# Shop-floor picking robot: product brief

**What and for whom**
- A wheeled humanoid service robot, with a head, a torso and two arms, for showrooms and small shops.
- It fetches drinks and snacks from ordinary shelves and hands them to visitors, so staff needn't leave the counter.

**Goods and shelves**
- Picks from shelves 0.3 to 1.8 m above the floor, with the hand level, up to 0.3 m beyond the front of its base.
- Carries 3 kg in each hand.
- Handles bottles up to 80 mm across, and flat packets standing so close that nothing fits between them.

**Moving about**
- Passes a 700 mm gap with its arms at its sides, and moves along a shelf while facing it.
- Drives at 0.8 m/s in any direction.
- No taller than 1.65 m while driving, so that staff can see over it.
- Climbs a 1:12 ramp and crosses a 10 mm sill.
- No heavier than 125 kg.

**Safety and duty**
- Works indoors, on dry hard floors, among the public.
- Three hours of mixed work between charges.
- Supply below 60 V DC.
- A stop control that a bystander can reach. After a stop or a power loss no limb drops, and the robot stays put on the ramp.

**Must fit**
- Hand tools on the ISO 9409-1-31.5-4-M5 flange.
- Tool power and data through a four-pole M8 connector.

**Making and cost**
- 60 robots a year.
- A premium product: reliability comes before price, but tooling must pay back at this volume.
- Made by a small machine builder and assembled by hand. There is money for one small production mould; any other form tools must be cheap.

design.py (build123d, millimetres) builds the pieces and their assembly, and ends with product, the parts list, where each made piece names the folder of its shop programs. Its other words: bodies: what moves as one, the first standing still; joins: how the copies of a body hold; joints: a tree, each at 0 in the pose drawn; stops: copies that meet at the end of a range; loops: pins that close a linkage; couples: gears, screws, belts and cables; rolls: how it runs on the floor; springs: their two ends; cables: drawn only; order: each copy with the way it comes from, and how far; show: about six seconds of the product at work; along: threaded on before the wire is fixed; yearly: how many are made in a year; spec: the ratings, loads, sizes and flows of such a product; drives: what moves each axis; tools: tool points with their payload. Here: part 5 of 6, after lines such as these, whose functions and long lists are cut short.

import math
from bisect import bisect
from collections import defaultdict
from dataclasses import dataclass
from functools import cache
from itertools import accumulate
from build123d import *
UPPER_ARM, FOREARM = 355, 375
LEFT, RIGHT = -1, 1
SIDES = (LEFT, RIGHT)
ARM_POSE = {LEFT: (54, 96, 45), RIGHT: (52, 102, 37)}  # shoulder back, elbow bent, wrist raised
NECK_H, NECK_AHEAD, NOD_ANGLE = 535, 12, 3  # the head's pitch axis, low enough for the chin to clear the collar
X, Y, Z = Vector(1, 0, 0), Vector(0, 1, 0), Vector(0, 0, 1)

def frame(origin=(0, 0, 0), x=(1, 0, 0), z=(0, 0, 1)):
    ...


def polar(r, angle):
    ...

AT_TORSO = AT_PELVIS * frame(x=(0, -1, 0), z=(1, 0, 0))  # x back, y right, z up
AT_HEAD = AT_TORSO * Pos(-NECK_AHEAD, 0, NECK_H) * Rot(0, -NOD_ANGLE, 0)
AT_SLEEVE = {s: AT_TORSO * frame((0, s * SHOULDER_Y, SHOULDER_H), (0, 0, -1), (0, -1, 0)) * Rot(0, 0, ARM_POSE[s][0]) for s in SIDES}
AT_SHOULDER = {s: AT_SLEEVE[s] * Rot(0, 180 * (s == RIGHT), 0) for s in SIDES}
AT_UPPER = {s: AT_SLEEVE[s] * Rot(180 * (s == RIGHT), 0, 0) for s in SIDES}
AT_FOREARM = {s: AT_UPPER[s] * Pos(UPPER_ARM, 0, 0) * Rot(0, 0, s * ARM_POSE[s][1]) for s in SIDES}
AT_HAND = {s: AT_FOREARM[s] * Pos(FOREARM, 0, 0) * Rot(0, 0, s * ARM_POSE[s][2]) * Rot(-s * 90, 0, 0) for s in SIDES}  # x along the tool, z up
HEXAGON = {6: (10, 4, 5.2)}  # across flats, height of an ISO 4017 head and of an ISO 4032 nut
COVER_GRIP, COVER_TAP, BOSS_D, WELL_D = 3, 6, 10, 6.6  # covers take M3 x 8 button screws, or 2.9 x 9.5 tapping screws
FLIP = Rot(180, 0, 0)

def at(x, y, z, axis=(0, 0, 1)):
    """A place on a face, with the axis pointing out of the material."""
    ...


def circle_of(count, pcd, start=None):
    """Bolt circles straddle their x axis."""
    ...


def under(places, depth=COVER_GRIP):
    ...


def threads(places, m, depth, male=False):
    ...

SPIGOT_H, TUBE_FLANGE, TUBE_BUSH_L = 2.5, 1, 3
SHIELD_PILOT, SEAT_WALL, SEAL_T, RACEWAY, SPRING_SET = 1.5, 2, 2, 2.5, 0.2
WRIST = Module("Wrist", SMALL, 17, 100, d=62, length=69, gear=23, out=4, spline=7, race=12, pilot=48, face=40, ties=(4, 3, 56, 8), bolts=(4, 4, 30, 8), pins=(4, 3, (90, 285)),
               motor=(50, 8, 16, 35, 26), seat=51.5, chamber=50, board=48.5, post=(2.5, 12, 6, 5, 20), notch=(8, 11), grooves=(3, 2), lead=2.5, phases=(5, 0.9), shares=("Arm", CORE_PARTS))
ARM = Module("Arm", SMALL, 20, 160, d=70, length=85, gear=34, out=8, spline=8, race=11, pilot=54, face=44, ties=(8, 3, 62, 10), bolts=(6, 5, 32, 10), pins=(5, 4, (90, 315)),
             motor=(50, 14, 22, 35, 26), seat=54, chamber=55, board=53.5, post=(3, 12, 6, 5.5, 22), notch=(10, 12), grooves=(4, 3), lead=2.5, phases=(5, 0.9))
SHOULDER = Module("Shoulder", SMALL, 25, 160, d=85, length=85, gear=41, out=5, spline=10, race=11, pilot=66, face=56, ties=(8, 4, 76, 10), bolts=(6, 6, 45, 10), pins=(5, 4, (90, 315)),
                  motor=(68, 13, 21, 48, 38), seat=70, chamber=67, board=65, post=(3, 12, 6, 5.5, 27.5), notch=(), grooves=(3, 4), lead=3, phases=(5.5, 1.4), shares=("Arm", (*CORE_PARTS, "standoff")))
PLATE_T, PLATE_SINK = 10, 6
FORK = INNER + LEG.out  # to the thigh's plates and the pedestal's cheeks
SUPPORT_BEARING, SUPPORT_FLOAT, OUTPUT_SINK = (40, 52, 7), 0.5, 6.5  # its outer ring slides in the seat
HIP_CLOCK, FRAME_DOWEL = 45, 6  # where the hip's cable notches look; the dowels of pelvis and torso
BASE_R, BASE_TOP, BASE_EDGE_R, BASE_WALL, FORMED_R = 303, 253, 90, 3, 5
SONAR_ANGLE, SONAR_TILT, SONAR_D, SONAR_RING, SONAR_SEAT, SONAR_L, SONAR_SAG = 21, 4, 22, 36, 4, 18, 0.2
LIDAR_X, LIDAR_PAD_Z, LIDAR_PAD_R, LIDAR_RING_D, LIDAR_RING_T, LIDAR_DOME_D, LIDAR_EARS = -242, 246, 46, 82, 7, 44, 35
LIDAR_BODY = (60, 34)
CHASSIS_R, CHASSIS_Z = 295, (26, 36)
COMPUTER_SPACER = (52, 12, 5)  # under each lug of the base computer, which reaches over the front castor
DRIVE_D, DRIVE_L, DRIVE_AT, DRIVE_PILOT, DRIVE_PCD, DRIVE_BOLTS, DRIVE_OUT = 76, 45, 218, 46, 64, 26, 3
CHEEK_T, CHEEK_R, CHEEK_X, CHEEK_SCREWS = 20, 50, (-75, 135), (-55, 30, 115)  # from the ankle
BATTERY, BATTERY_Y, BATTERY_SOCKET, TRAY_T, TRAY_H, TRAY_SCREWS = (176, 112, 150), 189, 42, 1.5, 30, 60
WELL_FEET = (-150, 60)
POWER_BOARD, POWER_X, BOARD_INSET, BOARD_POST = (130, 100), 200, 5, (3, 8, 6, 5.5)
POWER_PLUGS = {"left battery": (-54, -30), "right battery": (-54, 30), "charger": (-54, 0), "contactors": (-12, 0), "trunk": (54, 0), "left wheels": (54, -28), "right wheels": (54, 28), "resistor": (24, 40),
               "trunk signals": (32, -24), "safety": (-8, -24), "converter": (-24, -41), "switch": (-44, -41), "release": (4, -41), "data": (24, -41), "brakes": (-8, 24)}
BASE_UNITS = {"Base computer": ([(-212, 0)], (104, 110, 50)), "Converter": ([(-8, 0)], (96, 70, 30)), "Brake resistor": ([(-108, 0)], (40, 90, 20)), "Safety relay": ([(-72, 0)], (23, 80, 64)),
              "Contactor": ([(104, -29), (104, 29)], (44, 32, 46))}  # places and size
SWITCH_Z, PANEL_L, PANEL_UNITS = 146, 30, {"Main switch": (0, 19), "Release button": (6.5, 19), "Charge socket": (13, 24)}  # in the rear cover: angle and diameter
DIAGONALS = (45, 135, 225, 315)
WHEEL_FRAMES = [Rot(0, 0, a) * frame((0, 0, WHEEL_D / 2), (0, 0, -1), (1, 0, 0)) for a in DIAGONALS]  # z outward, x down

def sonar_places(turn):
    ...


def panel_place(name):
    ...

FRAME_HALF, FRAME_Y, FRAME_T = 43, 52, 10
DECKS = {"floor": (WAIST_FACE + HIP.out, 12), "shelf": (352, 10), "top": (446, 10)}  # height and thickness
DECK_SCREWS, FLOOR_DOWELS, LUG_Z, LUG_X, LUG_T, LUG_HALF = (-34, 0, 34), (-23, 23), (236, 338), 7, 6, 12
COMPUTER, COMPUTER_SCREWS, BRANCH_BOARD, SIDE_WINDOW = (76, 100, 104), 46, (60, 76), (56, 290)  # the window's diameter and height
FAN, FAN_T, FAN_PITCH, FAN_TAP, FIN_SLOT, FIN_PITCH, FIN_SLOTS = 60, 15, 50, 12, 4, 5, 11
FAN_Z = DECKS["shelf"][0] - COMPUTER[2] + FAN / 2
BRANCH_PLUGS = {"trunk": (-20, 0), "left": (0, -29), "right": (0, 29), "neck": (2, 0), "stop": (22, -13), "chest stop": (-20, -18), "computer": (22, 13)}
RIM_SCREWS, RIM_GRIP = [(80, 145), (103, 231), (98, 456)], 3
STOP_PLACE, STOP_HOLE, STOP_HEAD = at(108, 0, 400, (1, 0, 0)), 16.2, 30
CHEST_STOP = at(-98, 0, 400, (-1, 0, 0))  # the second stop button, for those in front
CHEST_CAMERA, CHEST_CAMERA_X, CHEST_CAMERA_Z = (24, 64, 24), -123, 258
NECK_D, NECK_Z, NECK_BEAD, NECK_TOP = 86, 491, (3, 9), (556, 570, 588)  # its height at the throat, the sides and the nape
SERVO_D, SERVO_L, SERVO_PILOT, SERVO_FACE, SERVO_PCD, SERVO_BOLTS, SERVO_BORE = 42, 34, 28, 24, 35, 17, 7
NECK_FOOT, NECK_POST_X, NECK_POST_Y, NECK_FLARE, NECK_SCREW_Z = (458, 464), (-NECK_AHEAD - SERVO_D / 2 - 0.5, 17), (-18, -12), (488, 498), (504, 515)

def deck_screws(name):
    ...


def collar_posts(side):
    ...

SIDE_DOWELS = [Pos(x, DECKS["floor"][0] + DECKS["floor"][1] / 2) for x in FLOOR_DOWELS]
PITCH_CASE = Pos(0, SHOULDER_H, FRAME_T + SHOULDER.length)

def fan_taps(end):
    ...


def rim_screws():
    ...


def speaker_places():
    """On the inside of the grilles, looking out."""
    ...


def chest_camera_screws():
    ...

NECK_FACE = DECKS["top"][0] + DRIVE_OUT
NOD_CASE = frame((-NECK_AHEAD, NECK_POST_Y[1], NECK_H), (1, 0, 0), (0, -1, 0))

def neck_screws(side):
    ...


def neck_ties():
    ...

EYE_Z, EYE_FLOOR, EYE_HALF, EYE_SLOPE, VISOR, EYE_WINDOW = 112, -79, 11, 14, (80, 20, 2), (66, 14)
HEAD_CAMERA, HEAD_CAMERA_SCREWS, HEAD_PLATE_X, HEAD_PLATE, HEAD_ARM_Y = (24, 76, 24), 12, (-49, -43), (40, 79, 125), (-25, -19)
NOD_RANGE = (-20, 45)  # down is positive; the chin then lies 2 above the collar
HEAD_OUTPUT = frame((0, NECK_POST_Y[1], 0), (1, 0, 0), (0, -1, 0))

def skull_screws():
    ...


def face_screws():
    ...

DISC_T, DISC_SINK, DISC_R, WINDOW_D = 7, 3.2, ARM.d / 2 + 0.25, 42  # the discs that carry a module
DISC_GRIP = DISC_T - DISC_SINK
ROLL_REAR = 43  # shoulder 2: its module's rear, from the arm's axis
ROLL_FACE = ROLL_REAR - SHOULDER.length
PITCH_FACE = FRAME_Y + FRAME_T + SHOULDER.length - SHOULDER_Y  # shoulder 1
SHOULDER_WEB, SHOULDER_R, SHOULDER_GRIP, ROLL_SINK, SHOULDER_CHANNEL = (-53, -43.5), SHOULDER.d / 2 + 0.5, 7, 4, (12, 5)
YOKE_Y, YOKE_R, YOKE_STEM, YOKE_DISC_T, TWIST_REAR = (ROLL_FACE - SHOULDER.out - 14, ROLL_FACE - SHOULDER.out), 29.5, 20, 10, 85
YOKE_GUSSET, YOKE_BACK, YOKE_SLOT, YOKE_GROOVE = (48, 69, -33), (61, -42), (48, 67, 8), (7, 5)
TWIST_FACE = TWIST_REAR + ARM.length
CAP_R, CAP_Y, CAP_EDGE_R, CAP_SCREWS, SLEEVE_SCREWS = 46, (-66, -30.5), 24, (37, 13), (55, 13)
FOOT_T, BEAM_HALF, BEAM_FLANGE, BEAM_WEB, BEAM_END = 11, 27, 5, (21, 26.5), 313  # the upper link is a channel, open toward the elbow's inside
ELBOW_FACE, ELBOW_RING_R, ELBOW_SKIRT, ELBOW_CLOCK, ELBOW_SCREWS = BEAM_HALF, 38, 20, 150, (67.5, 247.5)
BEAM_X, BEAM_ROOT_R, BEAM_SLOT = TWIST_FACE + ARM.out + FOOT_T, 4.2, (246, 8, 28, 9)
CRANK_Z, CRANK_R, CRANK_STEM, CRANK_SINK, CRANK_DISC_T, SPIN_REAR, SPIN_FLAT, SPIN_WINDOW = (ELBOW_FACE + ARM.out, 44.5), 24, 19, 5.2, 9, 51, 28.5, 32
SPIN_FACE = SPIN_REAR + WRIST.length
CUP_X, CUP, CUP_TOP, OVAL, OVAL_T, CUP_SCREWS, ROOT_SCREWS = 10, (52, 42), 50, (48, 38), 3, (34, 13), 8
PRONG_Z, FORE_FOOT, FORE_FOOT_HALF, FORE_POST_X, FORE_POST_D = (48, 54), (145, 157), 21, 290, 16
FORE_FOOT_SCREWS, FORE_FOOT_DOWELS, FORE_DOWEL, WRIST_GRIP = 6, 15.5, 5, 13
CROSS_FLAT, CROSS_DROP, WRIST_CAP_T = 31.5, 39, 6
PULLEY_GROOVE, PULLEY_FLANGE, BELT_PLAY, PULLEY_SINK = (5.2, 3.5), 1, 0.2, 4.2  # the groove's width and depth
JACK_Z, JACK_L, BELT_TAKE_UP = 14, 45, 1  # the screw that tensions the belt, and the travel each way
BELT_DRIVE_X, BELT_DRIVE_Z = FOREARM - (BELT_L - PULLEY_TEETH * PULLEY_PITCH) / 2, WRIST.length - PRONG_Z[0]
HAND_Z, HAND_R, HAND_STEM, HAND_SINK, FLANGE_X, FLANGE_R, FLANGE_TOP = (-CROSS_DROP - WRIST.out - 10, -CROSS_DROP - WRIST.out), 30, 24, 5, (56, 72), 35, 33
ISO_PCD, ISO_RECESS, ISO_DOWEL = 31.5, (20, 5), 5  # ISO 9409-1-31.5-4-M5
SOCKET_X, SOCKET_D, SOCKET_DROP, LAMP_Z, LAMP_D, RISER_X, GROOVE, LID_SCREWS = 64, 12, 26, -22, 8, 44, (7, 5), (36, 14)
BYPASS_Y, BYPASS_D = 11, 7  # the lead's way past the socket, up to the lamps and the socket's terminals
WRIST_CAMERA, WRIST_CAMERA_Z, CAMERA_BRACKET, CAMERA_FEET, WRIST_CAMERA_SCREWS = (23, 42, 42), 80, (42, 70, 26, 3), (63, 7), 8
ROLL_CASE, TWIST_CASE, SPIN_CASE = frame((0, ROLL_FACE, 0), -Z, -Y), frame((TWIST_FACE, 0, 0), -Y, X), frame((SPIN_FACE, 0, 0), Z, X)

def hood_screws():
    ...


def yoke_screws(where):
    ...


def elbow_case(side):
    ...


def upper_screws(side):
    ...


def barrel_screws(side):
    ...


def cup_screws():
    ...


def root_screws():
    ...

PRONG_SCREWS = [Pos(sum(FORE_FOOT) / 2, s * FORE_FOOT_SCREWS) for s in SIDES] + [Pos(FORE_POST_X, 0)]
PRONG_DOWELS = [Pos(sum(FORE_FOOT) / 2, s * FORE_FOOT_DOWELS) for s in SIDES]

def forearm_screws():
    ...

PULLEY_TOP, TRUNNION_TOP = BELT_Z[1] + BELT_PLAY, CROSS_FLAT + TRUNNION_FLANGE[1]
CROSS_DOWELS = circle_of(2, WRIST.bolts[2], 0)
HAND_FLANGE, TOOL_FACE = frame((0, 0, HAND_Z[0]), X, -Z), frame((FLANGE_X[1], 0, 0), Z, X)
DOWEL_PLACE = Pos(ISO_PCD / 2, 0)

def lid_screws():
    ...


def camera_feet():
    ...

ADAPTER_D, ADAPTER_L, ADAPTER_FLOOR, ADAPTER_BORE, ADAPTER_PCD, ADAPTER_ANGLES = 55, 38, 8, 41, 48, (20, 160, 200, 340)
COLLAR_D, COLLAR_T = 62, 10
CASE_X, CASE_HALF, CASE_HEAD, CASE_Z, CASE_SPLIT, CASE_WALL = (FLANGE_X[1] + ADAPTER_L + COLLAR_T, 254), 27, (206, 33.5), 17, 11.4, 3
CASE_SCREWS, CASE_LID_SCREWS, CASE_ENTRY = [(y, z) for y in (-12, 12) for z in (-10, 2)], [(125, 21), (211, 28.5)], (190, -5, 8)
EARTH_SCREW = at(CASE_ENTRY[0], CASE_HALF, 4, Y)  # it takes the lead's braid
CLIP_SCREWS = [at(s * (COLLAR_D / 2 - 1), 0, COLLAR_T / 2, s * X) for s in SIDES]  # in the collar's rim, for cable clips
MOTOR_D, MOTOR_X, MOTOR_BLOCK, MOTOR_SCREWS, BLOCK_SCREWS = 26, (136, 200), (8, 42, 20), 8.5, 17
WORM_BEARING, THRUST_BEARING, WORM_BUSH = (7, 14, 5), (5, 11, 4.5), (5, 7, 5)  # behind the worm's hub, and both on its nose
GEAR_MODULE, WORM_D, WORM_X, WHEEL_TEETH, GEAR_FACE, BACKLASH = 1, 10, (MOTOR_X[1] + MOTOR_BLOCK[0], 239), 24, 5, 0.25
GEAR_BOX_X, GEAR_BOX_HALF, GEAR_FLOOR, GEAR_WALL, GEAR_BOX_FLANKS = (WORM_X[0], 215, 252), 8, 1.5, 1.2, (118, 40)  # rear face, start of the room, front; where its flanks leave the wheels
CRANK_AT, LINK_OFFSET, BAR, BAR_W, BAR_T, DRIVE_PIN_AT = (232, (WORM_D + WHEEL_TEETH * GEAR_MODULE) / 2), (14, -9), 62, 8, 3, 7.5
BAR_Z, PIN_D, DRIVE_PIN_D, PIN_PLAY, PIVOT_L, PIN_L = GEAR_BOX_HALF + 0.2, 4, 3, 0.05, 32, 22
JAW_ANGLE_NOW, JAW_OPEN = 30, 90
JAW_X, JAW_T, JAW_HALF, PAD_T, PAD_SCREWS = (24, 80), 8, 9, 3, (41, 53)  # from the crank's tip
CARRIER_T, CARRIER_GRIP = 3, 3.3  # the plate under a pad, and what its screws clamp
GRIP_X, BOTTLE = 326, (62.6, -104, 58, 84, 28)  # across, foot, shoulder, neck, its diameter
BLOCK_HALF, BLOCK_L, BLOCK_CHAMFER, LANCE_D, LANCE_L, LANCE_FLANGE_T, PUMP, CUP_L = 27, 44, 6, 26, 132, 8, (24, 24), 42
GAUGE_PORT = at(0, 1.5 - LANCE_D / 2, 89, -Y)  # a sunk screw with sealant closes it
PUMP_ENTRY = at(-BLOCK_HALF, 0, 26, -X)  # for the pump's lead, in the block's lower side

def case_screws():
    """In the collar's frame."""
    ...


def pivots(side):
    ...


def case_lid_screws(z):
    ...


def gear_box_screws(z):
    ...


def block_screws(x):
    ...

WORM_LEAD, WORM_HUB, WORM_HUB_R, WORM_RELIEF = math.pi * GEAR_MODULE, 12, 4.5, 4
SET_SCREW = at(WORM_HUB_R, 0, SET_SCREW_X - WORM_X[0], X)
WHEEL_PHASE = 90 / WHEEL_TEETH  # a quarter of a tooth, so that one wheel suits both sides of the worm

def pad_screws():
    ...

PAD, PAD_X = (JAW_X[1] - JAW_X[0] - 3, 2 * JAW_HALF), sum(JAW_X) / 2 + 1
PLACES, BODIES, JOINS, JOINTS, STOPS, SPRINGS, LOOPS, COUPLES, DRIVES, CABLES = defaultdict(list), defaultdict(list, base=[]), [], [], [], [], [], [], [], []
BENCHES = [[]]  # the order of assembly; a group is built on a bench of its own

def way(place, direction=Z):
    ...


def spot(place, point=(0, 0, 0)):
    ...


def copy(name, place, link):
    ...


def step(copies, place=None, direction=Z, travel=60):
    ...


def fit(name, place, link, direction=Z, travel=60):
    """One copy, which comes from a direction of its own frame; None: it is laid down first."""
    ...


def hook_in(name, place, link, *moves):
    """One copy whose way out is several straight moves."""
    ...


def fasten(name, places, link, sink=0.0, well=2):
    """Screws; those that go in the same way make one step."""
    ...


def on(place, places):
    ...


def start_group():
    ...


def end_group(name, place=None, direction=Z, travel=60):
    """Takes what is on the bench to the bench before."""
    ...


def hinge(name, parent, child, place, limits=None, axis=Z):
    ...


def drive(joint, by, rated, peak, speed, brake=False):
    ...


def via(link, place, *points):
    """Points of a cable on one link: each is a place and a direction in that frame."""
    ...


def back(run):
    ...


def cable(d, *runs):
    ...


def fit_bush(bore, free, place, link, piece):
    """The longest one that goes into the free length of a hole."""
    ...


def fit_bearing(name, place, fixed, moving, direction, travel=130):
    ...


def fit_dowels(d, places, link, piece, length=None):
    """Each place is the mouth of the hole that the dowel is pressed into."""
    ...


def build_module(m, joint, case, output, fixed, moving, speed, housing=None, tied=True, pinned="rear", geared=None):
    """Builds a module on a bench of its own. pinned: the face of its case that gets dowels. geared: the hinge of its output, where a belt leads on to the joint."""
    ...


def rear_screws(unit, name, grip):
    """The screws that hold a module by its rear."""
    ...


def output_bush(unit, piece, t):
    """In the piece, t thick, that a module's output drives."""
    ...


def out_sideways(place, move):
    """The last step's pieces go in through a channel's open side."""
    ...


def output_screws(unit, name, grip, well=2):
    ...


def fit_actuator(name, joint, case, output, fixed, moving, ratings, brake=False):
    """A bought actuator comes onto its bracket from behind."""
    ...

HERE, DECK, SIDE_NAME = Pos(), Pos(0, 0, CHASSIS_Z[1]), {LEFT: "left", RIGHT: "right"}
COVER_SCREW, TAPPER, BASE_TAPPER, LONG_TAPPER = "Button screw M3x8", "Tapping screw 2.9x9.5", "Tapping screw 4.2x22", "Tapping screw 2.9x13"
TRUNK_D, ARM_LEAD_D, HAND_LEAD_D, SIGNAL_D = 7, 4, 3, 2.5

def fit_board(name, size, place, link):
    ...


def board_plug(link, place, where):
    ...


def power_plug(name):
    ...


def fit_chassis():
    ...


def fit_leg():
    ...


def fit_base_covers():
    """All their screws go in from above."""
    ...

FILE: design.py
def wire_base():
    def run(*points):
        return via("base", HERE, *points)

    def wheel(k, drop):
        return via(f"wheel carrier {k + 1}", WHEEL_FRAMES[k], *[((drop, 0, DRIVE_AT - DRIVE_L - gap), Z) for gap in (8, 0)])

    (computer_x, computer), (converter_x, converter), (resistor_x, resistor), (relay_x, relay), (contactor_x, contactor) = ((places[0][0], size) for places, size in BASE_UNITS.values())
    low, lane, computer_rear, computer_top = CHASSIS_Z[1] + 12, FORK - 10, computer_x + computer[0] / 2, CHASSIS_Z[1] + COMPUTER_SPACER[2] + computer[2]
    terminal, pole = CHASSIS_Z[1] + contactor[2], BASE_UNITS["Contactor"][0][1][1]
    for s, rear, front in ((LEFT, 3, 2), (RIGHT, 0, 1)):
        cable(TRUNK_D, power_plug(f"{SIDE_NAME[s]} battery"), run(((135, s * 90, 170), (-0.3, s, 0.6)), ((32, s * (BATTERY_Y - BATTERY_SOCKET), 222), -X),
                                                                ((0, s * (BATTERY_Y - BATTERY_SOCKET), CHASSIS_Z[1] + TRAY_T + BATTERY[2] + 8), -Z)))
        cable(ARM_LEAD_D + 1, power_plug(f"{SIDE_NAME[s]} wheels"), run(((190, s * 62, 92), (-1, s * 0.5, 0))), wheel(rear, -16))
        cable(ARM_LEAD_D + 1, back(wheel(rear, 16)), run(*[((x, s * (FORK + CHEEK_T + 14), low + 10), -X) for x in (80, -80)]), wheel(front, 16))
        cable(ARM_LEAD_D + 1, board_plug("base", DECK * Pos(POWER_X, s * 4), POWER_PLUGS["contactors"]), run(((150, s * 18, terminal + 22), -X), ((contactor_x + 12, s * pole, terminal), -Z)))
        cable(SIGNAL_D, run(((relay_x + relay[0] / 2, s * 14, terminal - 6), X), ((WELL_FEET[1] - 6, s * 37, terminal - 12), X), ((contactor_x - contactor[0] / 2, s * pole, terminal - 16), X)))
    cable(ARM_LEAD_D + 1, run(((contactor_x - 12, -pole, terminal), Z), ((contactor_x - 12, 0, terminal + 20), Y), ((contactor_x - 12, pole, terminal), -Z)))
    cable(ARM_LEAD_D, power_plug("safety"), run(*[((x, -lane, low + 36), -X) for x in (110, -30)], ((relay_x, -relay[1] / 2, low + 36), Y)))
    cable(ARM_LEAD_D, power_plug("brakes"), run(*[((x, lane, low + 36), -X) for x in (110, -30)], ((relay_x, relay[1] / 2, low + 36), -Y)))
    cable(ARM_LEAD_D, power_plug("resistor"), run(*[((x, lane, low), -X) for x in (110, -70)], ((resistor_x + 14, resistor[1] / 2, low - 3), -Y)))
    cable(ARM_LEAD_D, power_plug("converter"), run(((110, -lane, low), -X), ((converter_x + 36, -converter[1] / 2, low), Y)))
    cable(ARM_LEAD_D, run(((converter_x - 36, -converter[1] / 2, low), -Y), ((resistor_x, -lane, low + 6), -X), ((computer_rear, -44, low + 6), -X)))
    cable(ARM_LEAD_D, power_plug("data"), run(*[((x, -lane, low + 24), -X) for x in (110, resistor_x)], ((computer_rear, -44, low + 20), -X)))
    for plug, unit, d in (("switch", "Main switch", ARM_LEAD_D), ("release", "Release button", SIGNAL_D), ("charger", "Charge socket", ARM_LEAD_D + 1)):
        cable(d, power_plug(plug), via("base", panel_place(unit), ((0, 0, -PANEL_L - 40), Z), ((0, 0, -PANEL_L), Z)))
    cable(ARM_LEAD_D, run(((LIDAR_X, 0, computer_top), Z), ((LIDAR_X, 0, LIDAR_PAD_Z - BASE_WALL - LIDAR_BODY[1]), Z)))
    sonars = [place * Pos(0, 0, -SONAR_L) for turn in (180, 270, 0, 90) for place in sonar_places(turn)]
    cable(SIGNAL_D, run(((LIDAR_X, 40, computer_top), Z)), via("base", sonars[0], ((0, 0, 0), Z)))
    for first, second in zip(sonars, sonars[1:]):  # this lead keeps to the wall, out of the packs' way up
        onward = second.position - first.position
        passing = [(Vector(p.X, p.Y).normalized() * (BASE_R - 28) + p.Z * Z, onward) for p in (first.position + onward * share for share in (0.25, 0.75))]
        cable(SIGNAL_D, via("base", Pos(0, 0, 5) * first, ((0, 0, 0), -Z)), run(*passing), via("base", Pos(0, 0, -5) * second, ((0, 0, 0), Z)))

# ---------------------------------------------------------------- assembly: torso, neck and head

AT_FRAME = {s: AT_TORSO * frame((0, s * FRAME_Y, 0), -s * X, s * Y) for s in SIDES}
AT_DECK = {name: AT_TORSO * Pos(0, 0, z) for name, (z, _) in DECKS.items()}
NECK_RATINGS = (2, 5, 120)


def frame_screws(s, *decks):
    fasten("Screw M4x12", [AT_FRAME[s] * Pos(x, DECKS[name][0] + DECKS[name][1] / 2, FRAME_T) for name in decks for x in deck_screws(name)], "torso", PLATE_SINK)


def fit_frame_side(s):
    n, swing = SIDE_NAME[s], ARM_POSE[s][0]
    output = AT_SHOULDER[s] * Pos(0, 0, PITCH_FACE)
    hinge(f"{n} shoulder pitch", "torso", f"{n} shoulder", output, (-170 - swing, 170 - swing), -s * Z)
    unit = build_module(SHOULDER, f"{n} shoulder pitch", AT_FRAME[s] * PITCH_CASE, output, "torso", f"{n} shoulder", 120)
    fit("Torso side", AT_FRAME[s], "torso", -Z, 20)
    rear_screws(unit, "Screw M4x12", FRAME_T - PLATE_SINK)
    end_group(f"{n} frame side", AT_FRAME[s], Z, 30)
    return unit


def fit_torso(waist):
    floor = fit("Torso floor", AT_DECK["floor"], "torso", Z, 20)
    output_bush(waist, floor, DECKS["floor"][1])
    output_screws(waist, "Screw M6x16", DECKS["floor"][1] - OUTPUT_SINK)
    for s in SIDES:
        fit_dowels(FRAME_DOWEL, on(AT_FRAME[s], SIDE_DOWELS), "torso", floor)
    shoulders = {LEFT: fit_frame_side(LEFT)}
    frame_screws(LEFT, "floor")
    start_group()
    shelf = AT_DECK["shelf"] * Pos(0, 0, FRAME_T)
    fit("Torso shelf", AT_DECK["shelf"], "torso", None)
    fit("Torso computer", AT_DECK["shelf"], "torso", -Z, 20)
    fasten("Screw M4x12", [shelf * Pos(0, s * COMPUTER_SCREWS) for s in SIDES], "torso", 4.2)
    for end, x in ((-1, -COMPUTER[0] / 2 - FAN_T), (1, COMPUTER[0] / 2)):
        fit("Fan", AT_TORSO * frame((x, 0, FAN_Z), Y, X), "torso", end * Z, 20)
        fasten("Screw M4x25", on(AT_DECK["shelf"], under(fan_taps(end), -FAN_T)), "torso")
    fit_board("Branch board", BRANCH_BOARD, shelf, "torso")
    end_group("shelf", AT_TORSO, Y, 30)
    start_group()
    top = AT_DECK["top"]
    hinge("neck yaw", "torso", "neck", top, (-80, 80))
    fit("Torso top", top, "torso", None)
    fit_actuator("Neck servo", "neck yaw", top, top, "torso", "neck", NECK_RATINGS)
    fasten("Screw M2.5x10", on(top * Pos(0, 0, FRAME_T), circle_of(4, SERVO_PCD)), "torso", 5)
    for name, s in (("Collar", -1), ("Rear collar", 1)):
        fit(name, AT_TORSO, "torso", Z, 20)
        fasten(TAPPER, on(top, collar_posts(s)), "torso", FRAME_T - RIM_GRIP)
    end_group("top deck", AT_TORSO, Y, 30)
    frame_screws(LEFT, "shelf", "top")
    shoulders[RIGHT] = fit_frame_side(RIGHT)
    frame_screws(RIGHT, *DECKS)
    start_group()
    chest = fit("Chest", AT_TORSO, "torso", None)
    for place in on(AT_TORSO, speaker_places()):
        JOINS.append([fit("Speaker", place, "torso", -Z, 20), chest, "glue"])
    fit("Chest camera", AT_TORSO * Pos(CHEST_CAMERA_X + CHEST_CAMERA[0], 0, CHEST_CAMERA_Z), "torso", X, 40)
    fasten(TAPPER, on(AT_TORSO, chest_camera_screws()), "torso")
    fit("Stop button", AT_TORSO * CHEST_STOP, "torso", Z, 40)
    fit("Stop button nut", AT_TORSO * CHEST_STOP * Pos(0, 0, -4), "torso", -Z, 35)
    end_group("chest", AT_TORSO, -X, 100)
    fasten("Button screw M4x12", [AT_TORSO * at(LUG_X, s * (FRAME_Y + FRAME_T + LUG_T), z, s * Y) for s in SIDES for z in LUG_Z], "torso")
    start_group()
    fit("Back", AT_TORSO, "torso", None)
    fit("Stop button", AT_TORSO * STOP_PLACE, "torso", Z, 40)
    fit("Stop button nut", AT_TORSO * STOP_PLACE * Pos(0, 0, -4), "torso", -Z, 35)
    end_group("back", AT_TORSO, X, 100)
    fasten(TAPPER, on(AT_TORSO, rim_screws()), "torso")
    return shoulders


def fit_head():
    nod = AT_TORSO * NOD_CASE
    hinge("neck pitch", "neck", "head", AT_HEAD, [limit - NOD_ANGLE for limit in NOD_RANGE], -Y)
    fit_bush(SERVO_BORE + 1, NECK_FOOT[1] - NECK_FACE - 2, AT_TORSO * Pos(0, 0, NECK_FOOT[1]), "neck", fit("Neck bracket", AT_TORSO, "neck", Z, 60))
    fasten("Screw M2.5x20", on(AT_TORSO * Pos(0, 0, NECK_FOOT[1]), circle_of(4, SERVO_BOLTS)), "neck")
    fit_actuator("Neck servo", "neck pitch", nod, AT_HEAD * HEAD_OUTPUT, "neck", "head", NECK_RATINGS)
    fasten("Screw M2.5x8", on(nod * Pos(0, 0, 6), circle_of(4, SERVO_PCD)), "neck", 2.7)
    fit_bush(SERVO_BORE + 1, NECK_POST_Y[1] - DRIVE_OUT - HEAD_ARM_Y[0] - 2, AT_HEAD * at(0, HEAD_ARM_Y[0], 0, -Y), "head", fit("Head bracket", AT_HEAD, "head", -Y, 20))
    fasten("Screw M2.5x14", on(AT_HEAD * HEAD_OUTPUT * Pos(0, 0, NECK_POST_Y[1] - HEAD_ARM_Y[0]), circle_of(4, SERVO_BOLTS)), "head")
    fit("Head camera", AT_HEAD * Pos(HEAD_PLATE_X[0], 0, EYE_Z), "head", -X, 20)
    fasten("Screw M3x12", [AT_HEAD * at(HEAD_PLATE_X[1], s * HEAD_CAMERA_SCREWS, EYE_Z, X) for s in SIDES], "head")
    for name, s in (("Neck front", -1), ("Neck rear", 1)):
        fit(name, AT_TORSO, "neck", s * X, 100)
        fasten(COVER_SCREW, on(AT_TORSO, neck_screws(s)), "neck")
    fasten(TAPPER, on(AT_TORSO, neck_ties()), "neck", well=30)
    hook_in("Skull", AT_HEAD, "head", 18 * X, 150 * Z)
    fasten(LONG_TAPPER, on(AT_HEAD, skull_screws()), "head")
    face = fit("Face shell", AT_HEAD, "head", -X, 80)
    fasten(LONG_TAPPER, on(AT_HEAD, face_screws()), "head")
    JOINS.append([fit("Visor", AT_HEAD * frame((EYE_FLOOR, 0, EYE_Z), Y, -X), "head", Z, 30), face, "glue"])


def wire_torso(waist, shoulders):
    def run(*points):
        return via("torso", AT_TORSO, *points)

    def plug(name):
        return board_plug("torso", AT_DECK["shelf"] * Pos(0, 0, FRAME_T), BRANCH_PLUGS[name])

    front, half, foot, servo = -FRAME_HALF - 10, COMPUTER[0] / 2, FAN_Z + FAN / 2, DECKS["top"][0] - SERVO_L
    cable(TRUNK_D, waist.through(1), run(((0, 2, sum(DECKS["floor"])), (0, 0.3, 1)), ((-8, 22, 238), (-0.5, 1, 0.4)), ((-34, 42, 262), (-0.9, 0.1, 1)), ((front, 37, foot + 6), (0, -0.2, 1)), ((front, 10, 385), (0, -0.3, 1))),
          back(plug("trunk")))
    for s in SIDES:
        cable(ARM_LEAD_D, plug(SIDE_NAME[s]), shoulders[s].socket())
        cable(SIGNAL_D, run(((s * (half + 4), -FAN / 2, foot - 14), -Y), ((s * (half - 8), -FAN / 2 - 12, foot), Z)))
        cable(SIGNAL_D, via("torso", AT_TORSO * speaker_places()[s > 0], ((0, 0, -12), -Z)), run(((front - 3, s * 54, foot - 14), (0, -s * 0.4, 1)), ((-half, s * 46, foot + 10), X)))
    cable(HAND_LEAD_D, run(((CHEST_CAMERA_X + CHEST_CAMERA[0], 14, CHEST_CAMERA_Z), X), ((front - 28, 0, foot - 14), Z), ((-half, -14, foot + 16), X)))
    cable(ARM_LEAD_D, plug("computer"), run(((-front, 13, 375), -Z), ((half, 13, 330), -X)))
    cable(SIGNAL_D, plug("stop"), via("torso", AT_TORSO * STOP_PLACE, ((0, 0, -30), Z)))
    cable(SIGNAL_D, plug("chest stop"), via("torso", AT_TORSO * CHEST_STOP, ((0, 0, -30), Z)))
    cable(SIGNAL_D, plug("neck"), run(((14, 0, servo), Z)))
    up_the_neck = via("neck", AT_TORSO, ((-1.6, 0, NECK_FOOT[1]), Z), ((-9, 17, NECK_Z - 2), (-0.4, 0.8, 1)), ((-NECK_AHEAD - 6, 29, NECK_H - 21), Z))
    cable(SIGNAL_D, run(((-14, 0, servo), -Z), ((-7, 0, servo - 8), X), ((-1.6, 0, servo), Z)), up_the_neck, via("neck", AT_TORSO * NOD_CASE, ((-6, -12, -SERVO_L), Z)))
    cable(SIGNAL_D, run(((half, -13, 330), X), ((-front, -2, 375), Z), ((14, -8, servo - 14), (-1, 0.4, 0)), ((1.6, 0, servo), Z)), via("neck", AT_TORSO, ((1.6, 0, NECK_FOOT[1]), Z), ((0, 17, NECK_Z - 2), (-0.1, 0.8, 1)), ((-7, 29, NECK_H - 12), (-0.3, 0, 1))),
          via("neck", AT_TORSO * NOD_CASE, ((0, 0, -SERVO_L), Z)), via("head", AT_HEAD, ((0, HEAD_ARM_Y[0], 0), -Y), ((8, -33, 8), (0.7, 0, 0.7)), ((18, -29, 40), Z), ((-13, -30, HEAD_PLATE[2] - 6), (-0.4, 0, 1)),
                                                                       ((-37, -12, HEAD_PLATE[2] + 10), (-1, 0.5, 0)), ((HEAD_PLATE_X[0] - 12, 0, EYE_Z + HEAD_CAMERA[2] / 2), -Z)))


# ---------------------------------------------------------------- assembly: arms and tools

def fit_shoulder(s, pitch):
    n, root, place = SIDE_NAME[s], AT_SHOULDER[s], AT_SLEEVE[s]
    shoulder, sleeve, upper = f"{n} shoulder", f"{n} sleeve", f"{n} upper arm"
    floor = SHOULDER_WEB[1] - SHOULDER_CHANNEL[1]
    hinge(f"{n} shoulder roll", shoulder, sleeve, place, (-15, 150), s * Y)
    hinge(f"{n} shoulder twist", sleeve, upper, place * Pos(TWIST_FACE, 0), (-160, 160), X)
    output_bush(pitch, fit("Shoulder bracket", root, shoulder, Z, 30), floor - PITCH_FACE - SHOULDER.out)
    output_screws(pitch, "Screw M6x16", SHOULDER_GRIP, 14)
    roll = build_module(SHOULDER, f"{n} shoulder roll", root * ROLL_CASE, place * frame((0, ROLL_FACE, 0), X, -Y), shoulder, sleeve, 120)
    end_group(f"{n} shoulder roll module", root, -Y, 100)
    rear_screws(roll, "Screw M4x12", DISC_T - ROLL_SINK)
    fit("Shoulder hood", root, shoulder, Y, 90)
    fasten(COVER_SCREW, on(root, hood_screws()), shoulder)
    twist = build_module(ARM, f"{n} shoulder twist", place * TWIST_CASE, AT_UPPER[s] * frame((TWIST_FACE, 0, 0), Z, X), sleeve, upper, 150)
    yoke = fit("Arm yoke", place, sleeve, -X, 20)
    rear_screws(twist, "Screw M3x16", YOKE_DISC_T - DISC_SINK)
    end_group(f"{n} shoulder twist module", place, -Y, 20)
    output_screws(roll, "Screw M6x16", SHOULDER_GRIP, 8)
    output_bush(roll, yoke, YOKE_Y[1] - YOKE_Y[0] - YOKE_GROOVE[1])
    fit("Arm sleeve", place, sleeve, X, 130)
    fit("Shoulder cap", place, sleeve, -Y, 50)
    fasten(COVER_SCREW, on(place, yoke_screws(SLEEVE_SCREWS) + yoke_screws(CAP_SCREWS)), sleeve)
    gap, lane = floor + 2.5, YOKE_Y[0] + 2
    cable(ARM_LEAD_D, pitch.through(1), via(shoulder, root, ((0, -3, gap - 10), (0, 0.1, 1)), ((0, 9, gap), Y), ((0, ROLL_REAR - 7, gap), Y)), roll.plug(1))
    cable(ARM_LEAD_D, roll.through(1), via(sleeve, place, ((12, lane, 0), X), ((44, lane, 0), X), ((57, YOKE_Y[1], 0), (0.1, 1, 0)), ((61, -28, 0), (0.4, 1, 0))), twist.socket())
    return twist


def fit_elbow(s, twist):
    n, place, fore, bent = SIDE_NAME[s], AT_UPPER[s], AT_FOREARM[s], ARM_POSE[s][1]
    upper, crank, forearm = f"{n} upper arm", f"{n} elbow", f"{n} forearm"
    hinge(f"{n} elbow", upper, crank, fore, (-bent, 135 - bent), s * Z)
    hinge(f"{n} forearm twist", crank, forearm, fore * Pos(SPIN_FACE, 0), (-160, 160), X)
    output_bush(twist, fit(f"{n.title()} upper link", place, upper, X, 40), FOOT_T)
    out_sideways(place, s * 60 * Y)
    output_screws(twist, "Screw M5x20", FOOT_T)
    out_sideways(place, s * 60 * Y)
    elbow = build_module(ARM, f"{n} elbow", place * elbow_case(s), fore * Pos(0, 0, ELBOW_FACE), upper, crank, 150, tied=False, pinned="front")
    end_group(f"{n} elbow module", place, -Z, 70)
    fasten("Screw M3x45", on(elbow.case * Pos(0, 0, DISC_GRIP), ARM.tie_places()), upper)
    fit(f"{n.title()} upper inner cover", place, upper, -Z, 65)
    fasten(COVER_SCREW, on(place, barrel_screws(s)), upper, well=30)
    fit(f"{n.title()} upper outer cover", place, upper, Z, 50)
    fasten(TAPPER, on(place, upper_screws(s)), upper, well=70)
    spin = build_module(WRIST, f"{n} forearm twist", fore * SPIN_CASE, fore * SPIN_CASE, crank, forearm, 180)
    arm = fit("Elbow crank", fore, crank, -X, 20)
    rear_screws(spin, "Screw M3x16", CRANK_DISC_T)
    end_group(f"{n} forearm module", fore, Z, 80)
    output_screws(elbow, "Screw M5x12", CRANK_Z[1] - CRANK_Z[0] - CRANK_SINK)
    output_bush(elbow, arm, CRANK_Z[1] - CRANK_Z[0])
    fit("Elbow inner cover", fore, crank, -Z, 40)
    fasten(COVER_SCREW, on(fore, root_screws()), crank, well=40)
    cover = fit("Elbow outer cover", fore, crank, Z, 55)
    fasten(COVER_SCREW, on(fore, cup_screws()), crank)
    JOINS.append([fit("Elbow cap", fore * Pos(CUP_X, 0, CUP_TOP), crank, Z, 20), cover, "snap"])
    lane, (x, y, *_) = (CRANK_Z[1] + CUP_TOP) / 2, BEAM_SLOT
    cable(ARM_LEAD_D, twist.through(1), via(upper, place, ((205, 0, 0), X), ((x, -s * y, -BEAM_HALF + 2), (1, -s * 0.2, -0.8)), ((285, -s * 16, -42), (1, 0, -0.4)), ((308, -s * 20, -51), (1, 0, -0.3))), elbow.notch(1))
    cable(ARM_LEAD_D, elbow.through(1), via(crank, fore, ((-1, 0, CRANK_Z[1] - 4), (0.2, 0, 1)), ((9, 0, lane), X), ((44, 0, lane), X), ((SPIN_REAR + 4, 0, 38), -Z)), spin.notch(1))
    return spin


def fit_forearm(s, spin):
    n, fore, hand, raised = SIDE_NAME[s], AT_FOREARM[s], AT_HAND[s], ARM_POSE[s][2]
    forearm, pulley, cross, pivot = f"{n} forearm", f"{n} wrist pulley", f"{n} wrist", fore * Pos(FOREARM, 0)
    face, stubs = fore * Pos(BELT_DRIVE_X, 0, BELT_DRIVE_Z), {k: hand * frame(x=X, z=-s * k * Y) for k in SIDES}
    hinge(f"{n} wrist pitch", forearm, cross, pivot, (-90 - raised, 90 - raised), s * Z)
    hinge(pulley, forearm, pulley, face, axis=s * Z)
    hinge(f"{n} wrist yaw", cross, f"{n} hand", hand, (-40, 40))
    foot = fit("Forearm foot", fore, forearm, X, 20)
    output_bush(spin, foot, FORE_FOOT[1] - SPIN_FACE - WRIST.out)
    output_screws(spin, "Screw M4x20", WRIST_GRIP, 22)
    pitch = build_module(WRIST, f"{n} wrist pitch", face, face, forearm, pulley, 200, pinned=None, geared=pulley)
    plates = {-1: fit("Forearm plate", fore * FLIP, forearm, Z, 20)}
    rear_screws(pitch, "Screw M3x10", PRONG_Z[1] - PRONG_Z[0] - DISC_SINK)
    end_group(f"{n} wrist pitch module", fore, X, 30)
    fit_dowels(FORE_DOWEL, on(fore * FLIP * Pos(0, 0, PRONG_Z[0]), PRONG_DOWELS), forearm, foot)
    fasten("Sunk screw M4x12", on(fore * FLIP * Pos(0, 0, PRONG_Z[1]), PRONG_SCREWS[:2]), forearm)
    yaw = build_module(WRIST, f"{n} wrist yaw", hand * frame((0, 0, -CROSS_DROP), s * Y, -Z), hand * frame((0, 0, -CROSS_DROP), X, -Z), cross, f"{n} hand", 200, "Wrist cross", pinned=None)
    lid = yaw.case * Pos(0, 0, -WRIST.length) * FLIP
    fit("Wrist cap", lid, cross, Z, 20)
    fasten(COVER_SCREW, on(lid * Pos(0, 0, COVER_GRIP), WRIST.tie_places()[::2]), cross)
    fit_dowels(4, on(stubs[1] * Pos(0, 0, CROSS_FLAT), CROSS_DOWELS), cross, f"Wrist cross-{len(PLACES['Wrist cross'])}", 16)
    trunnions = {k: fit("Wrist trunnion", stubs[k], cross, Z, 20) for k in SIDES}
    fasten("Screw M4x10", on(stubs[-1] * Pos(0, 0, TRUNNION_TOP), WRIST.bolt_places()), cross)
    rings = {-1: fit_bearing("Wrist bearing", stubs[-1] * Pos(0, 0, PRONG_Z[0]), forearm, cross, Z, 20)}
    end_group(f"{n} wrist cross", fore, Z, 20)
    driven = fit("Wrist pulley", stubs[1], cross, Z, 30)
    fasten("Screw M4x16", on(stubs[1] * Pos(0, 0, PULLEY_TOP), WRIST.bolt_places()), cross, PULLEY_SINK)
    start_group()
    post = fit("Forearm post", fore * PRONG_SCREWS[2], forearm, None)
    JOINS.append([fit("Forearm throat", fore, forearm, Z, 80), post, "glue"])
    fit("Nut M6", fore * at(FORE_POST_X - FORE_POST_D / 2, 0, JACK_Z, -X), forearm, Z, 10)
    fasten(f"Hex screw M6x{JACK_L}", [fore * at(BELT_DRIVE_X + WRIST.d / 2 + HEXAGON[6][1], 0, JACK_Z, -X)], forearm)  # its head pushes the module back and props it against the belt's pull
    end_group(f"{n} belt jack", fore, Z, 110)
    fasten("Sunk screw M4x12", on(fore * FLIP * Pos(0, 0, PRONG_Z[1]), PRONG_SCREWS[2:]), forearm)
    belt = fit("Belt", fore, forearm, Z, 30)
    driving = fit("Drive pulley", fore * Pos(BELT_DRIVE_X, 0), pulley, Z, 30)
    output_screws(pitch, "Screw M4x20", WRIST_GRIP, 12)
    COUPLES.append({"follows": pulley, "drive": f"{n} wrist pitch", "between": [driving, driven], "belt": belt})
    rings[1] = fit_bearing("Wrist bearing", stubs[1] * Pos(0, 0, PRONG_Z[0]), forearm, cross, Z, 20)
    fit_dowels(FORE_DOWEL, on(fore * Pos(0, 0, PRONG_Z[0]), PRONG_DOWELS), forearm, foot)
    plates[1] = fit("Forearm plate", fore, forearm, Z, 20)
    fasten("Sunk screw M4x12", on(fore * Pos(0, 0, PRONG_Z[1]), PRONG_SCREWS), forearm)
    JOINS.extend(join for k in SIDES for join in ([rings[k][0], plates[k], "press"], [rings[k][1], trunnions[k], "press"]))
    for place in (fore, fore * FLIP):
        hook_in("Forearm cover", place, forearm, 42 * Z, 300 * X)
        fasten(COVER_SCREW, on(place, forearm_screws()), forearm)
    floor, loop = 3 - PRONG_Z[0], 26
    cable(HAND_LEAD_D, spin.through(1), via(forearm, fore, ((FORE_FOOT[1] - 2, 0, 0), X), ((FORE_FOOT[1] + 12, 0, -16), -Z), ((FORE_FOOT[1] + 16, 0, floor + 10), (0.6, 0, -1))), pitch.plug(-1))
    # This lead makes a loose turn round the inner trunnion, which closes and opens as the wrist swings.
    turn = [((*polar(loop, s * a), floor), (*polar(1, s * (a + 90)), 0)) for a in (-90, -30)]
    cable(HAND_LEAD_D, back(pitch.notch(1)), via(forearm, fore, ((FORE_POST_X, -s * 16, floor), (1, -s * 0.2, 0))), via(forearm, pivot, *turn),
          via(cross, hand, ((loop, s * -floor, 2), Z), ((14, s * -floor, loop - 3), (-1, 0, 0.5)), ((3, s * 39, loop - 0.5), (-0.7, -s, 0))), yaw.notch(1))
    return yaw


def fit_hand(s, yaw):
    n, hand = SIDE_NAME[s], AT_HAND[s]
    link, (back_x, _, _, t) = f"{n} hand", CAMERA_BRACKET
    bracket = hook_in("Hand bracket", hand, link, -6 * Z, 110 * X)
    output_screws(yaw, "Screw M4x12", HAND_Z[1] - HAND_Z[0] - HAND_SINK, 60)
    fit("Hand lid", hand * Pos(0, 0, HAND_Z[0] - 1), link, -Z, 20)
    fasten("Button screw M3x6", on(hand, under(lid_screws(), -1)), link)
    pressed = [fit("Tool socket", hand * Pos(SOCKET_X, 0, HAND_Z[0]), link, -Z, 20), fit("Flange dowel", hand * TOOL_FACE * DOWEL_PLACE * Pos(0, 0, -6), link, Z, 20)]
    pressed += [fit("Status lamp", hand * at(SOCKET_X, k * (FLANGE_R - 5), LAMP_Z, k * Y), link, Z, 20) for k in SIDES]
    JOINS.extend([piece, bracket, "press"] for piece in pressed)
    fit("Camera bracket", hand, link, Z, 20)
    fasten("Screw M3x8", on(hand, under(camera_feet(), -t)), link)
    fit("Wrist camera", hand * Pos(back_x + t, 0, WRIST_CAMERA_Z) * Rot(0, 0, 180), link, -X, 30)
    fasten("Screw M3x8", [hand * at(back_x, k * WRIST_CAMERA_SCREWS, WRIST_CAMERA_Z, -X) for k in SIDES], link)
    fit("Tool adapter" if s == LEFT else "Pump block", hand * TOOL_FACE, link, Z, 20)
    fasten("Screw M5x16", on(hand * TOOL_FACE * Pos(0, 0, ADAPTER_FLOOR), circle_of(4, ISO_PCD)), link)
    groove, terminals, crown = HAND_Z[0] + GROOVE[1] / 2, HAND_Z[0] + 12, WRIST_CAMERA_Z + WRIST_CAMERA[2] / 2
    cable(HAND_LEAD_D, yaw.through(1), via(link, hand, ((10, 0, groove), X), ((RISER_X - 3, 0, groove), X), ((SOCKET_X - 8, BYPASS_Y - 1, groove), (1, 0.4, 0)), ((SOCKET_X, BYPASS_Y, groove + 9), Z),
                                           ((SOCKET_X, BYPASS_Y, LAMP_Z - 5), Z), ((SOCKET_X, BYPASS_Y / 2 + 1, LAMP_Z - 1), -Y), ((SOCKET_X, 2, LAMP_Z - 7), -Z), ((SOCKET_X, 2, terminals), -Z)))
    cable(SIGNAL_D, via(link, hand, ((RISER_X, s * 1.4, groove + 2), Z), ((RISER_X, s * 1.4, HAND_Z[1] + 6), Z), ((48, s * 18, FLANGE_TOP - 5), Z), ((back_x - 4, s * 17, WRIST_CAMERA_Z - 15), Z),
                        ((back_x - 4, s * 10, crown), (0, -s * 0.3, 1)), ((back_x + 5, s * 4, crown + 12), X), ((back_x + 14, 0, crown), -Z)))
    for k in SIDES:
        cable(1.5, via(link, hand, ((SOCKET_X + 2 * k, -2, terminals), Z), ((SOCKET_X + 2 * k, -2, LAMP_Z - 5), Z), ((SOCKET_X + k, 7 * k, LAMP_Z + 2), k * Y), ((SOCKET_X, k * (FLANGE_R - 17), LAMP_Z + 1), k * Y)))


def fit_finger(k, hand):
    """Two bars that are pinned to the hubs of a worm wheel, and two more that keep the finger parallel."""
    n, name = "left hand", "outer" if k > 0 else "inner"
    crank, guide, finger = (f"{name} {word}" for word in ("crank", "guide", "finger"))
    roots = [hand * p * Rot(0, 0, k * JAW_ANGLE_NOW) for p in pivots(k)]
    tips = [root * Pos(BAR, 0) for root in roots]
    widest = math.degrees(math.asin(JAW_OPEN / 2 / BAR))
    hinge("grip" if k > 0 else crank, n, crank, roots[0], (-JAW_ANGLE_NOW, widest - JAW_ANGLE_NOW) if k > 0 else None)
    hinge(guide, n, guide, roots[1])
    hinge(finger, crank, finger, tips[0])
    LOOPS.append({"between": [guide, finger], "at": spot(tips[1]), "axis": way(hand)})
    start_group()
    place = tips[0] * Rot(0, 0, -k * JAW_ANGLE_NOW) * (HERE if k > 0 else FLIP)
    pad = place * frame((PAD_X, PAD_T - CRANK_AT[1], 0), X, -Y)
    fit("Finger", place, finger, None)
    carrier = fit("Pad carrier", pad * Pos(0, 0, -CARRIER_T), finger, Z, 10)
    fasten("Screw M3x6", on(place, pad_screws()), finger, well=6)
    JOINS.append([fit("Finger pad", pad, finger, Z, 10), carrier, "glue"])
    bars = {}
    for z in (-BAR_Z - BAR_T, BAR_Z):
        for link, root in zip((crank, guide), roots):
            bars.setdefault(link, []).append(fit("Finger bar", root * Pos(0, 0, z), link, math.copysign(1, z) * Z, 20))

    def press_pin(pin, link, where, length):
        new = fit(pin, where * Pos(0, 0, -length / 2), link, Z, 35)
        JOINS.extend([new, bar, "press"] for bar in bars[link])

    for link, tip in zip((crank, guide), tips):
        press_pin("Finger pin", link, tip, PIN_L)
    end_group(f"{name} finger", hand, X, 40)
    for link, root in zip((crank, guide), roots):
        press_pin("Pivot pin", link, root, PIVOT_L)
    press_pin("Drive pin", crank, roots[0] * Pos(DRIVE_PIN_AT, 0), PIN_L)


def fit_gear_box(hand, link):
    """The worm is screwed in between the wheels. It runs in bearings of its own, so the motor's shaft carries only torque; that shaft centres the motor block before the block's screws are set."""
    front, root, nose = (hand * frame((x, 0, 0), Z, X) for x in (MOTOR_X[1], *WORM_X))
    hinge("worm", link, "worm", root)
    box = fit("Gear box", hand, link, None)
    bush = fit("Worm bush", hand * at(GEAR_BOX_X[2] - WORM_BUSH[2], 0, 0, X), link, Z, 10)
    step([copy("Thrust bearing shaft washer", nose, "worm"), copy("Thrust bearing housing washer", nose, link)], nose, -Z, 40)
    inner, outer = (fit("Worm wheel", hand * pivots(k)[0] * Rot(0, 0, k * JAW_ANGLE_NOW + WHEEL_PHASE), crank, Z, 25) for k, crank in zip(SIDES, ("inner crank", "outer crank")))
    start_group()
    worm = fit("Worm", root, "worm", None)
    _, ring = fit_bearing("Worm bearing", root, link, "worm", -Z, 10)
    end_group("worm", root, -Z, 48)
    BENCHES[-1][-1] |= {"lead": WORM_LEAD, "at": spot(root)}
    start_group()
    fit("Motor block", hand * Pos(MOTOR_X[1], 0), link, None)
    step(motor := [copy("Gripper motor", front, link), copy("Gripper motor shaft", front, "worm")], front, -Z, 30)
    fasten("Screw M2.5x10", [front * Pos(0, k * MOTOR_SCREWS, MOTOR_BLOCK[0]) for k in SIDES], link, 3)
    end_group("gripper motor", front, -Z, 20)
    fasten("Set screw M3x3", [root * SET_SCREW], "worm", well=8)
    fasten("Screw M3x14", on(hand, block_screws(MOTOR_X[1])), link)
    cover = fit("Gear cover", hand * Pos(0, 0, GEAR_BOX_HALF - GEAR_FLOOR), link, Z, 10)
    JOINS.extend([[bush, box, "press"], [ring, worm, "press"], [cover, box, "glue"]])
    COUPLES.extend([{"follows": "worm", "drive": "grip", "ratio": -WHEEL_TEETH, "between": [worm, outer]}, {"follows": "inner crank", "drive": "worm", "ratio": 1 / WHEEL_TEETH, "between": [inner, worm]}])
    drive("grip", motor, 6.5, 10, 45)  # both cranks together: 60 N at each jaw; the worm holds it without current. It opens with a third of that, whose thrust the ball bearing takes


def fit_gripper():
    hand, link = AT_HAND[LEFT], "left hand"
    collar = hand * TOOL_FACE * Pos(0, 0, ADAPTER_L)
    start_group()
    case, (x, z, _) = fit("Gripper case", hand, link, None), CASE_ENTRY
    JOINS.append([fit("Grommet", hand * at(x, CASE_HALF, z, Y), link, Z, 10), case, "snap"])
    start_group()
    fit_gear_box(hand, link)
    for k in SIDES:
        fit_finger(k, hand)
    end_group("gripper drive", hand, Z, 40)
    fasten("Screw M3x25", on(hand, gear_box_screws(GEAR_BOX_HALF)), link)
    fit("Gripper lid", hand, link, Z, 20)
    fasten("Screw M3x10", on(hand, case_lid_screws(CASE_Z)), link, DISC_SINK)
    fit("Gripper collar", collar, link, -Z, 20)
    fasten("Screw M4x20", on(collar, case_screws()), link)
    fasten("Screw M4x8", on(collar, CLIP_SCREWS), link)
    fasten("Button screw M3x6", [hand * EARTH_SCREW], link)
    end_group("gripper", hand, X, 20)
    fasten("Screw M3x16", [collar * Pos(*polar(ADAPTER_PCD / 2, a), COLLAR_T) for a in ADAPTER_ANGLES], link)
    fit("Tool plug", hand * Pos(SOCKET_X, 0, HAND_Z[0]), link, -Z, 20)
    cable(ARM_LEAD_D, via(link, hand, (TOOL_LEAD, X), ((128, 8, -66), (1, 0.6, 1)), ((136, 24, -40), (0.1, 0.6, 1)), ((152, 38, -12), (1, 0.3, 0.7)), ((x - 13, CASE_HALF + 15, z), X),
                          ((x, CASE_HALF + 2, z), -Y), ((x, MOTOR_D / 2 - 1, z), -Y)))


TOOL_LEAD, LANCE_ROOT = (SOCKET_X + 42, 0, HAND_Z[0] - SOCKET_DROP), AT_HAND[RIGHT] * TOOL_FACE * Pos(0, 0, BLOCK_L)


def fit_suction_tool():
    hand, root, link = AT_HAND[RIGHT], LANCE_ROOT, "right hand"
    entry = hand * TOOL_FACE * PUMP_ENTRY
    fit_bush(8, BLOCK_HALF - ADAPTER_BORE / 2, entry, link, "Pump block-1")
    start_group()
    lance = fit("Suction lance", root, link, None)
    JOINS.append([fit("Vacuum pump", root * Pos(0, 0, -2), link, -Z, 20), lance, "glue"])
    fasten("Sunk screw M4x8", [root * GAUGE_PORT], link)
    fit("Suction cup", root * Pos(0, 0, LANCE_L), link, Z, 20)
    end_group("lance", root, Z, 40)
    fasten("Screw M3x14", [root * Pos(*polar(ADAPTER_PCD / 2, a), LANCE_FLANGE_T) for a in DIAGONALS], link)
    fit("Tool plug", hand * Pos(SOCKET_X, 0, HAND_Z[0]), link, -Z, 20)
    cable(SIGNAL_D, via(link, hand, (TOOL_LEAD, X), ((127, 0, -62), Z), ((110, 0, -45), -X)), via(link, entry, ((0, 0, 4), -Z), ((0, 0, PUMP[0] / 2 - 1 - BLOCK_HALF), -Z)))


def take_bottle():
    place = AT_HAND[LEFT] * Pos(GRIP_X, 0)
    start_group()
    bottle = fit("Bottle", place, "bottle", None)
    fit("Bottle cap", place, "bottle", Z, 20)
    end_group("bottle", place, X, 100)
    JOINTS.append({"name": "bottle", "type": "slide", "on": "inner finger", "moves": "bottle", "at": spot(place), "axis": way(place, X), "range": [0, 100], "loose": True, "holds_by": ["Finger pad-1", bottle]})

fit_chassis()
WAIST = fit_leg()
wire_base()
fit_base_covers()
SHOULDERS = fit_torso(WAIST)
fit_head()
wire_torso(WAIST, SHOULDERS)
for side in SIDES:
    fit_hand(side, fit_forearm(side, fit_elbow(side, fit_shoulder(side, SHOULDERS[side]))))
fit_gripper()
fit_suction_tool()
take_bottle()

# ---------------------------------------------------------------- the parts list

def made(material, finish, **words):
    return {"material": material, "finish": finish, **words}


def bought(name, material, finish, grams, **words):
    return {"bought": name, "material": material, "finish": finish, "grams": grams, **words}


def module_pieces(m, cup, torque, reducer_g, motor_g):
    """reducer_g: circular spline, flexspline, wave generator, outer and inner ring."""
    n, (spline_g, cup_g, wave_g, outer_g, inner_g) = m.piece, reducer_g
    reducer = f"strain wave reducer unit {m.size}, {m.ratio} to 1, {cup}, hollow, with crossed roller output bearing and lip seal"
    motor = f"frameless torque motor {m.motor[0]} x {m.motor[1]}, bore {m.motor[4]}, {torque} N m, 48 V"
    return {
        n("housing"): made(AL, "aluminium"), n("shield"): made(AL, "aluminium"), n("rotor shaft"): made("steel C45", "blackened steel"), n("cable tube"): made("steel C45", "blackened steel"),
        n("drive board"): made("FR4", "green"), n("standoff"): standoff_piece(*m.post[:4]),
        n("circular spline"): bought(reducer, "cast iron", "grey steel", spline_g), n("flexspline"): bought(reducer, "alloy steel", "bright steel", cup_g),
        n("wave generator"): bought(reducer, "bearing steel", "bright steel", wave_g), n("output bearing outer ring"): bought(reducer, "bearing steel", "bright steel", outer_g),
        n("output bearing inner ring"): bought(reducer, "bearing steel", "bright steel", inner_g, threads=threads([Pos(0, 0, m.out) * p for p in m.bolt_places()], m.bolts[1], m.bolts[3])),
        n("output seal"): bought(reducer, "rubber NBR", "black rubber", round(0.012 * m.face, 1)),
        n("stator"): bought(motor, "laminated silicon steel, copper", "copper", 0.75 * motor_g), n("rotor"): bought(motor, "steel ring with neodymium magnets", "nickel", 0.25 * motor_g),
    }


def brake_pieces(m, torque, watts, grams):
    brake = f"spring-applied thin brake {torque} N m, 24 V {watts} W, with hexagon hub, bore {m.core.shaft[1]}"
    return {m.piece("brake"): bought(brake, "mild steel S235", "zinc steel", grams[0]), m.piece("brake disc"): bought(brake, "steel with linings", "black linings", grams[1]),
            m.piece("brake hub"): bought(brake, "steel C45", "bright steel", grams[2])}


def core_pieces(m, number, grams):
    """grams: bearing, wave spring, motor's and output's magnet ring."""
    n, core, (bearing_g, spring_g, motor_g, output_g) = m.piece, m.core, grams
    return {
        **bearing_pieces(n("rotor bearing"), f"thin section ball bearing {number}-2RS C3", core.bearing, bearing_g),
        n("wave spring"): bought("wave spring washer {} x {} x {}, for preloading a bearing".format(*core.spring), "spring steel", "bright steel", spring_g, flexible=True),
        n("inner seal"): bought(f"lip seal {core.tube[0]} x {core.shaft[1]} x {SEAL_T}", "rubber FKM", "black rubber", round(0.014 * core.tube[0], 1)),
        n("tube bush"): bought(f"polyamide plain bush {core.tube[1]} x {core.bush} x {TUBE_BUSH_L}", "PA6", "white plastic", round(0.015 * core.bush, 1)),
        n("motor encoder ring"): bought(f"magnetic encoder ring, 32 pole pairs, bore {core.shaft[1]}", "steel", "black steel", motor_g),
        n("output encoder ring"): bought(f"magnetic encoder ring, absolute, bore {core.tube[1]}", "steel", "black steel", output_g),
    }


def bearing_pieces(name, kind, size, grams):
    words = "{}, {} x {} x {}".format(kind, *size)
    return {f"{name} outer ring": bought(words, "bearing steel", "bright steel", 0.65 * grams), f"{name} inner ring": bought(words, "bearing steel", "bright steel", 0.35 * grams)}


def standoff_piece(m, length, stud, across):
    return bought(f"male-female hexagon standoff M{m} x {length} + {stud}, brass", "brass", "brass", round(0.007 * across ** 2 * length, 1),
                  threads=threads([Pos()], m, stud, male=True) + threads([Pos(0, 0, length)], m, stud))


def actuator_pieces(name, words, case, output, grams):
    return {f"{name} case": bought(words, "aluminium, steel, copper", "black aluminium", 0.85 * grams, threads=threads(circle_of(4, case[4]), case[5], 2.5 * case[5])),
            f"{name} output": bought(words, "alloy steel", "bright steel", 0.15 * grams, threads=threads(on(Pos(0, 0, DRIVE_OUT), circle_of(4, output[1])), output[2], 2.5 * output[2]))}


def camera_piece(words, grams, screws):
    return bought(words, "aluminium, glass", "aluminium", grams, threads=threads([at(0, s * screws, 0, X) for s in SIDES], 3, 7))


def all_of(words, *names):
    return {name: dict(words) for name in names}


def fine_thread(male, d, pitch, top, length):
    return [{"male": male, "d": d, "pitch": pitch, "from": [0, 0, top], "to": [0, 0, top - length]}]


BLUE, BLACK, SILVER, GREY = "#5f8dbd paint", "#17181b paint", "#d9dcdf paint", "#8e949b paint"
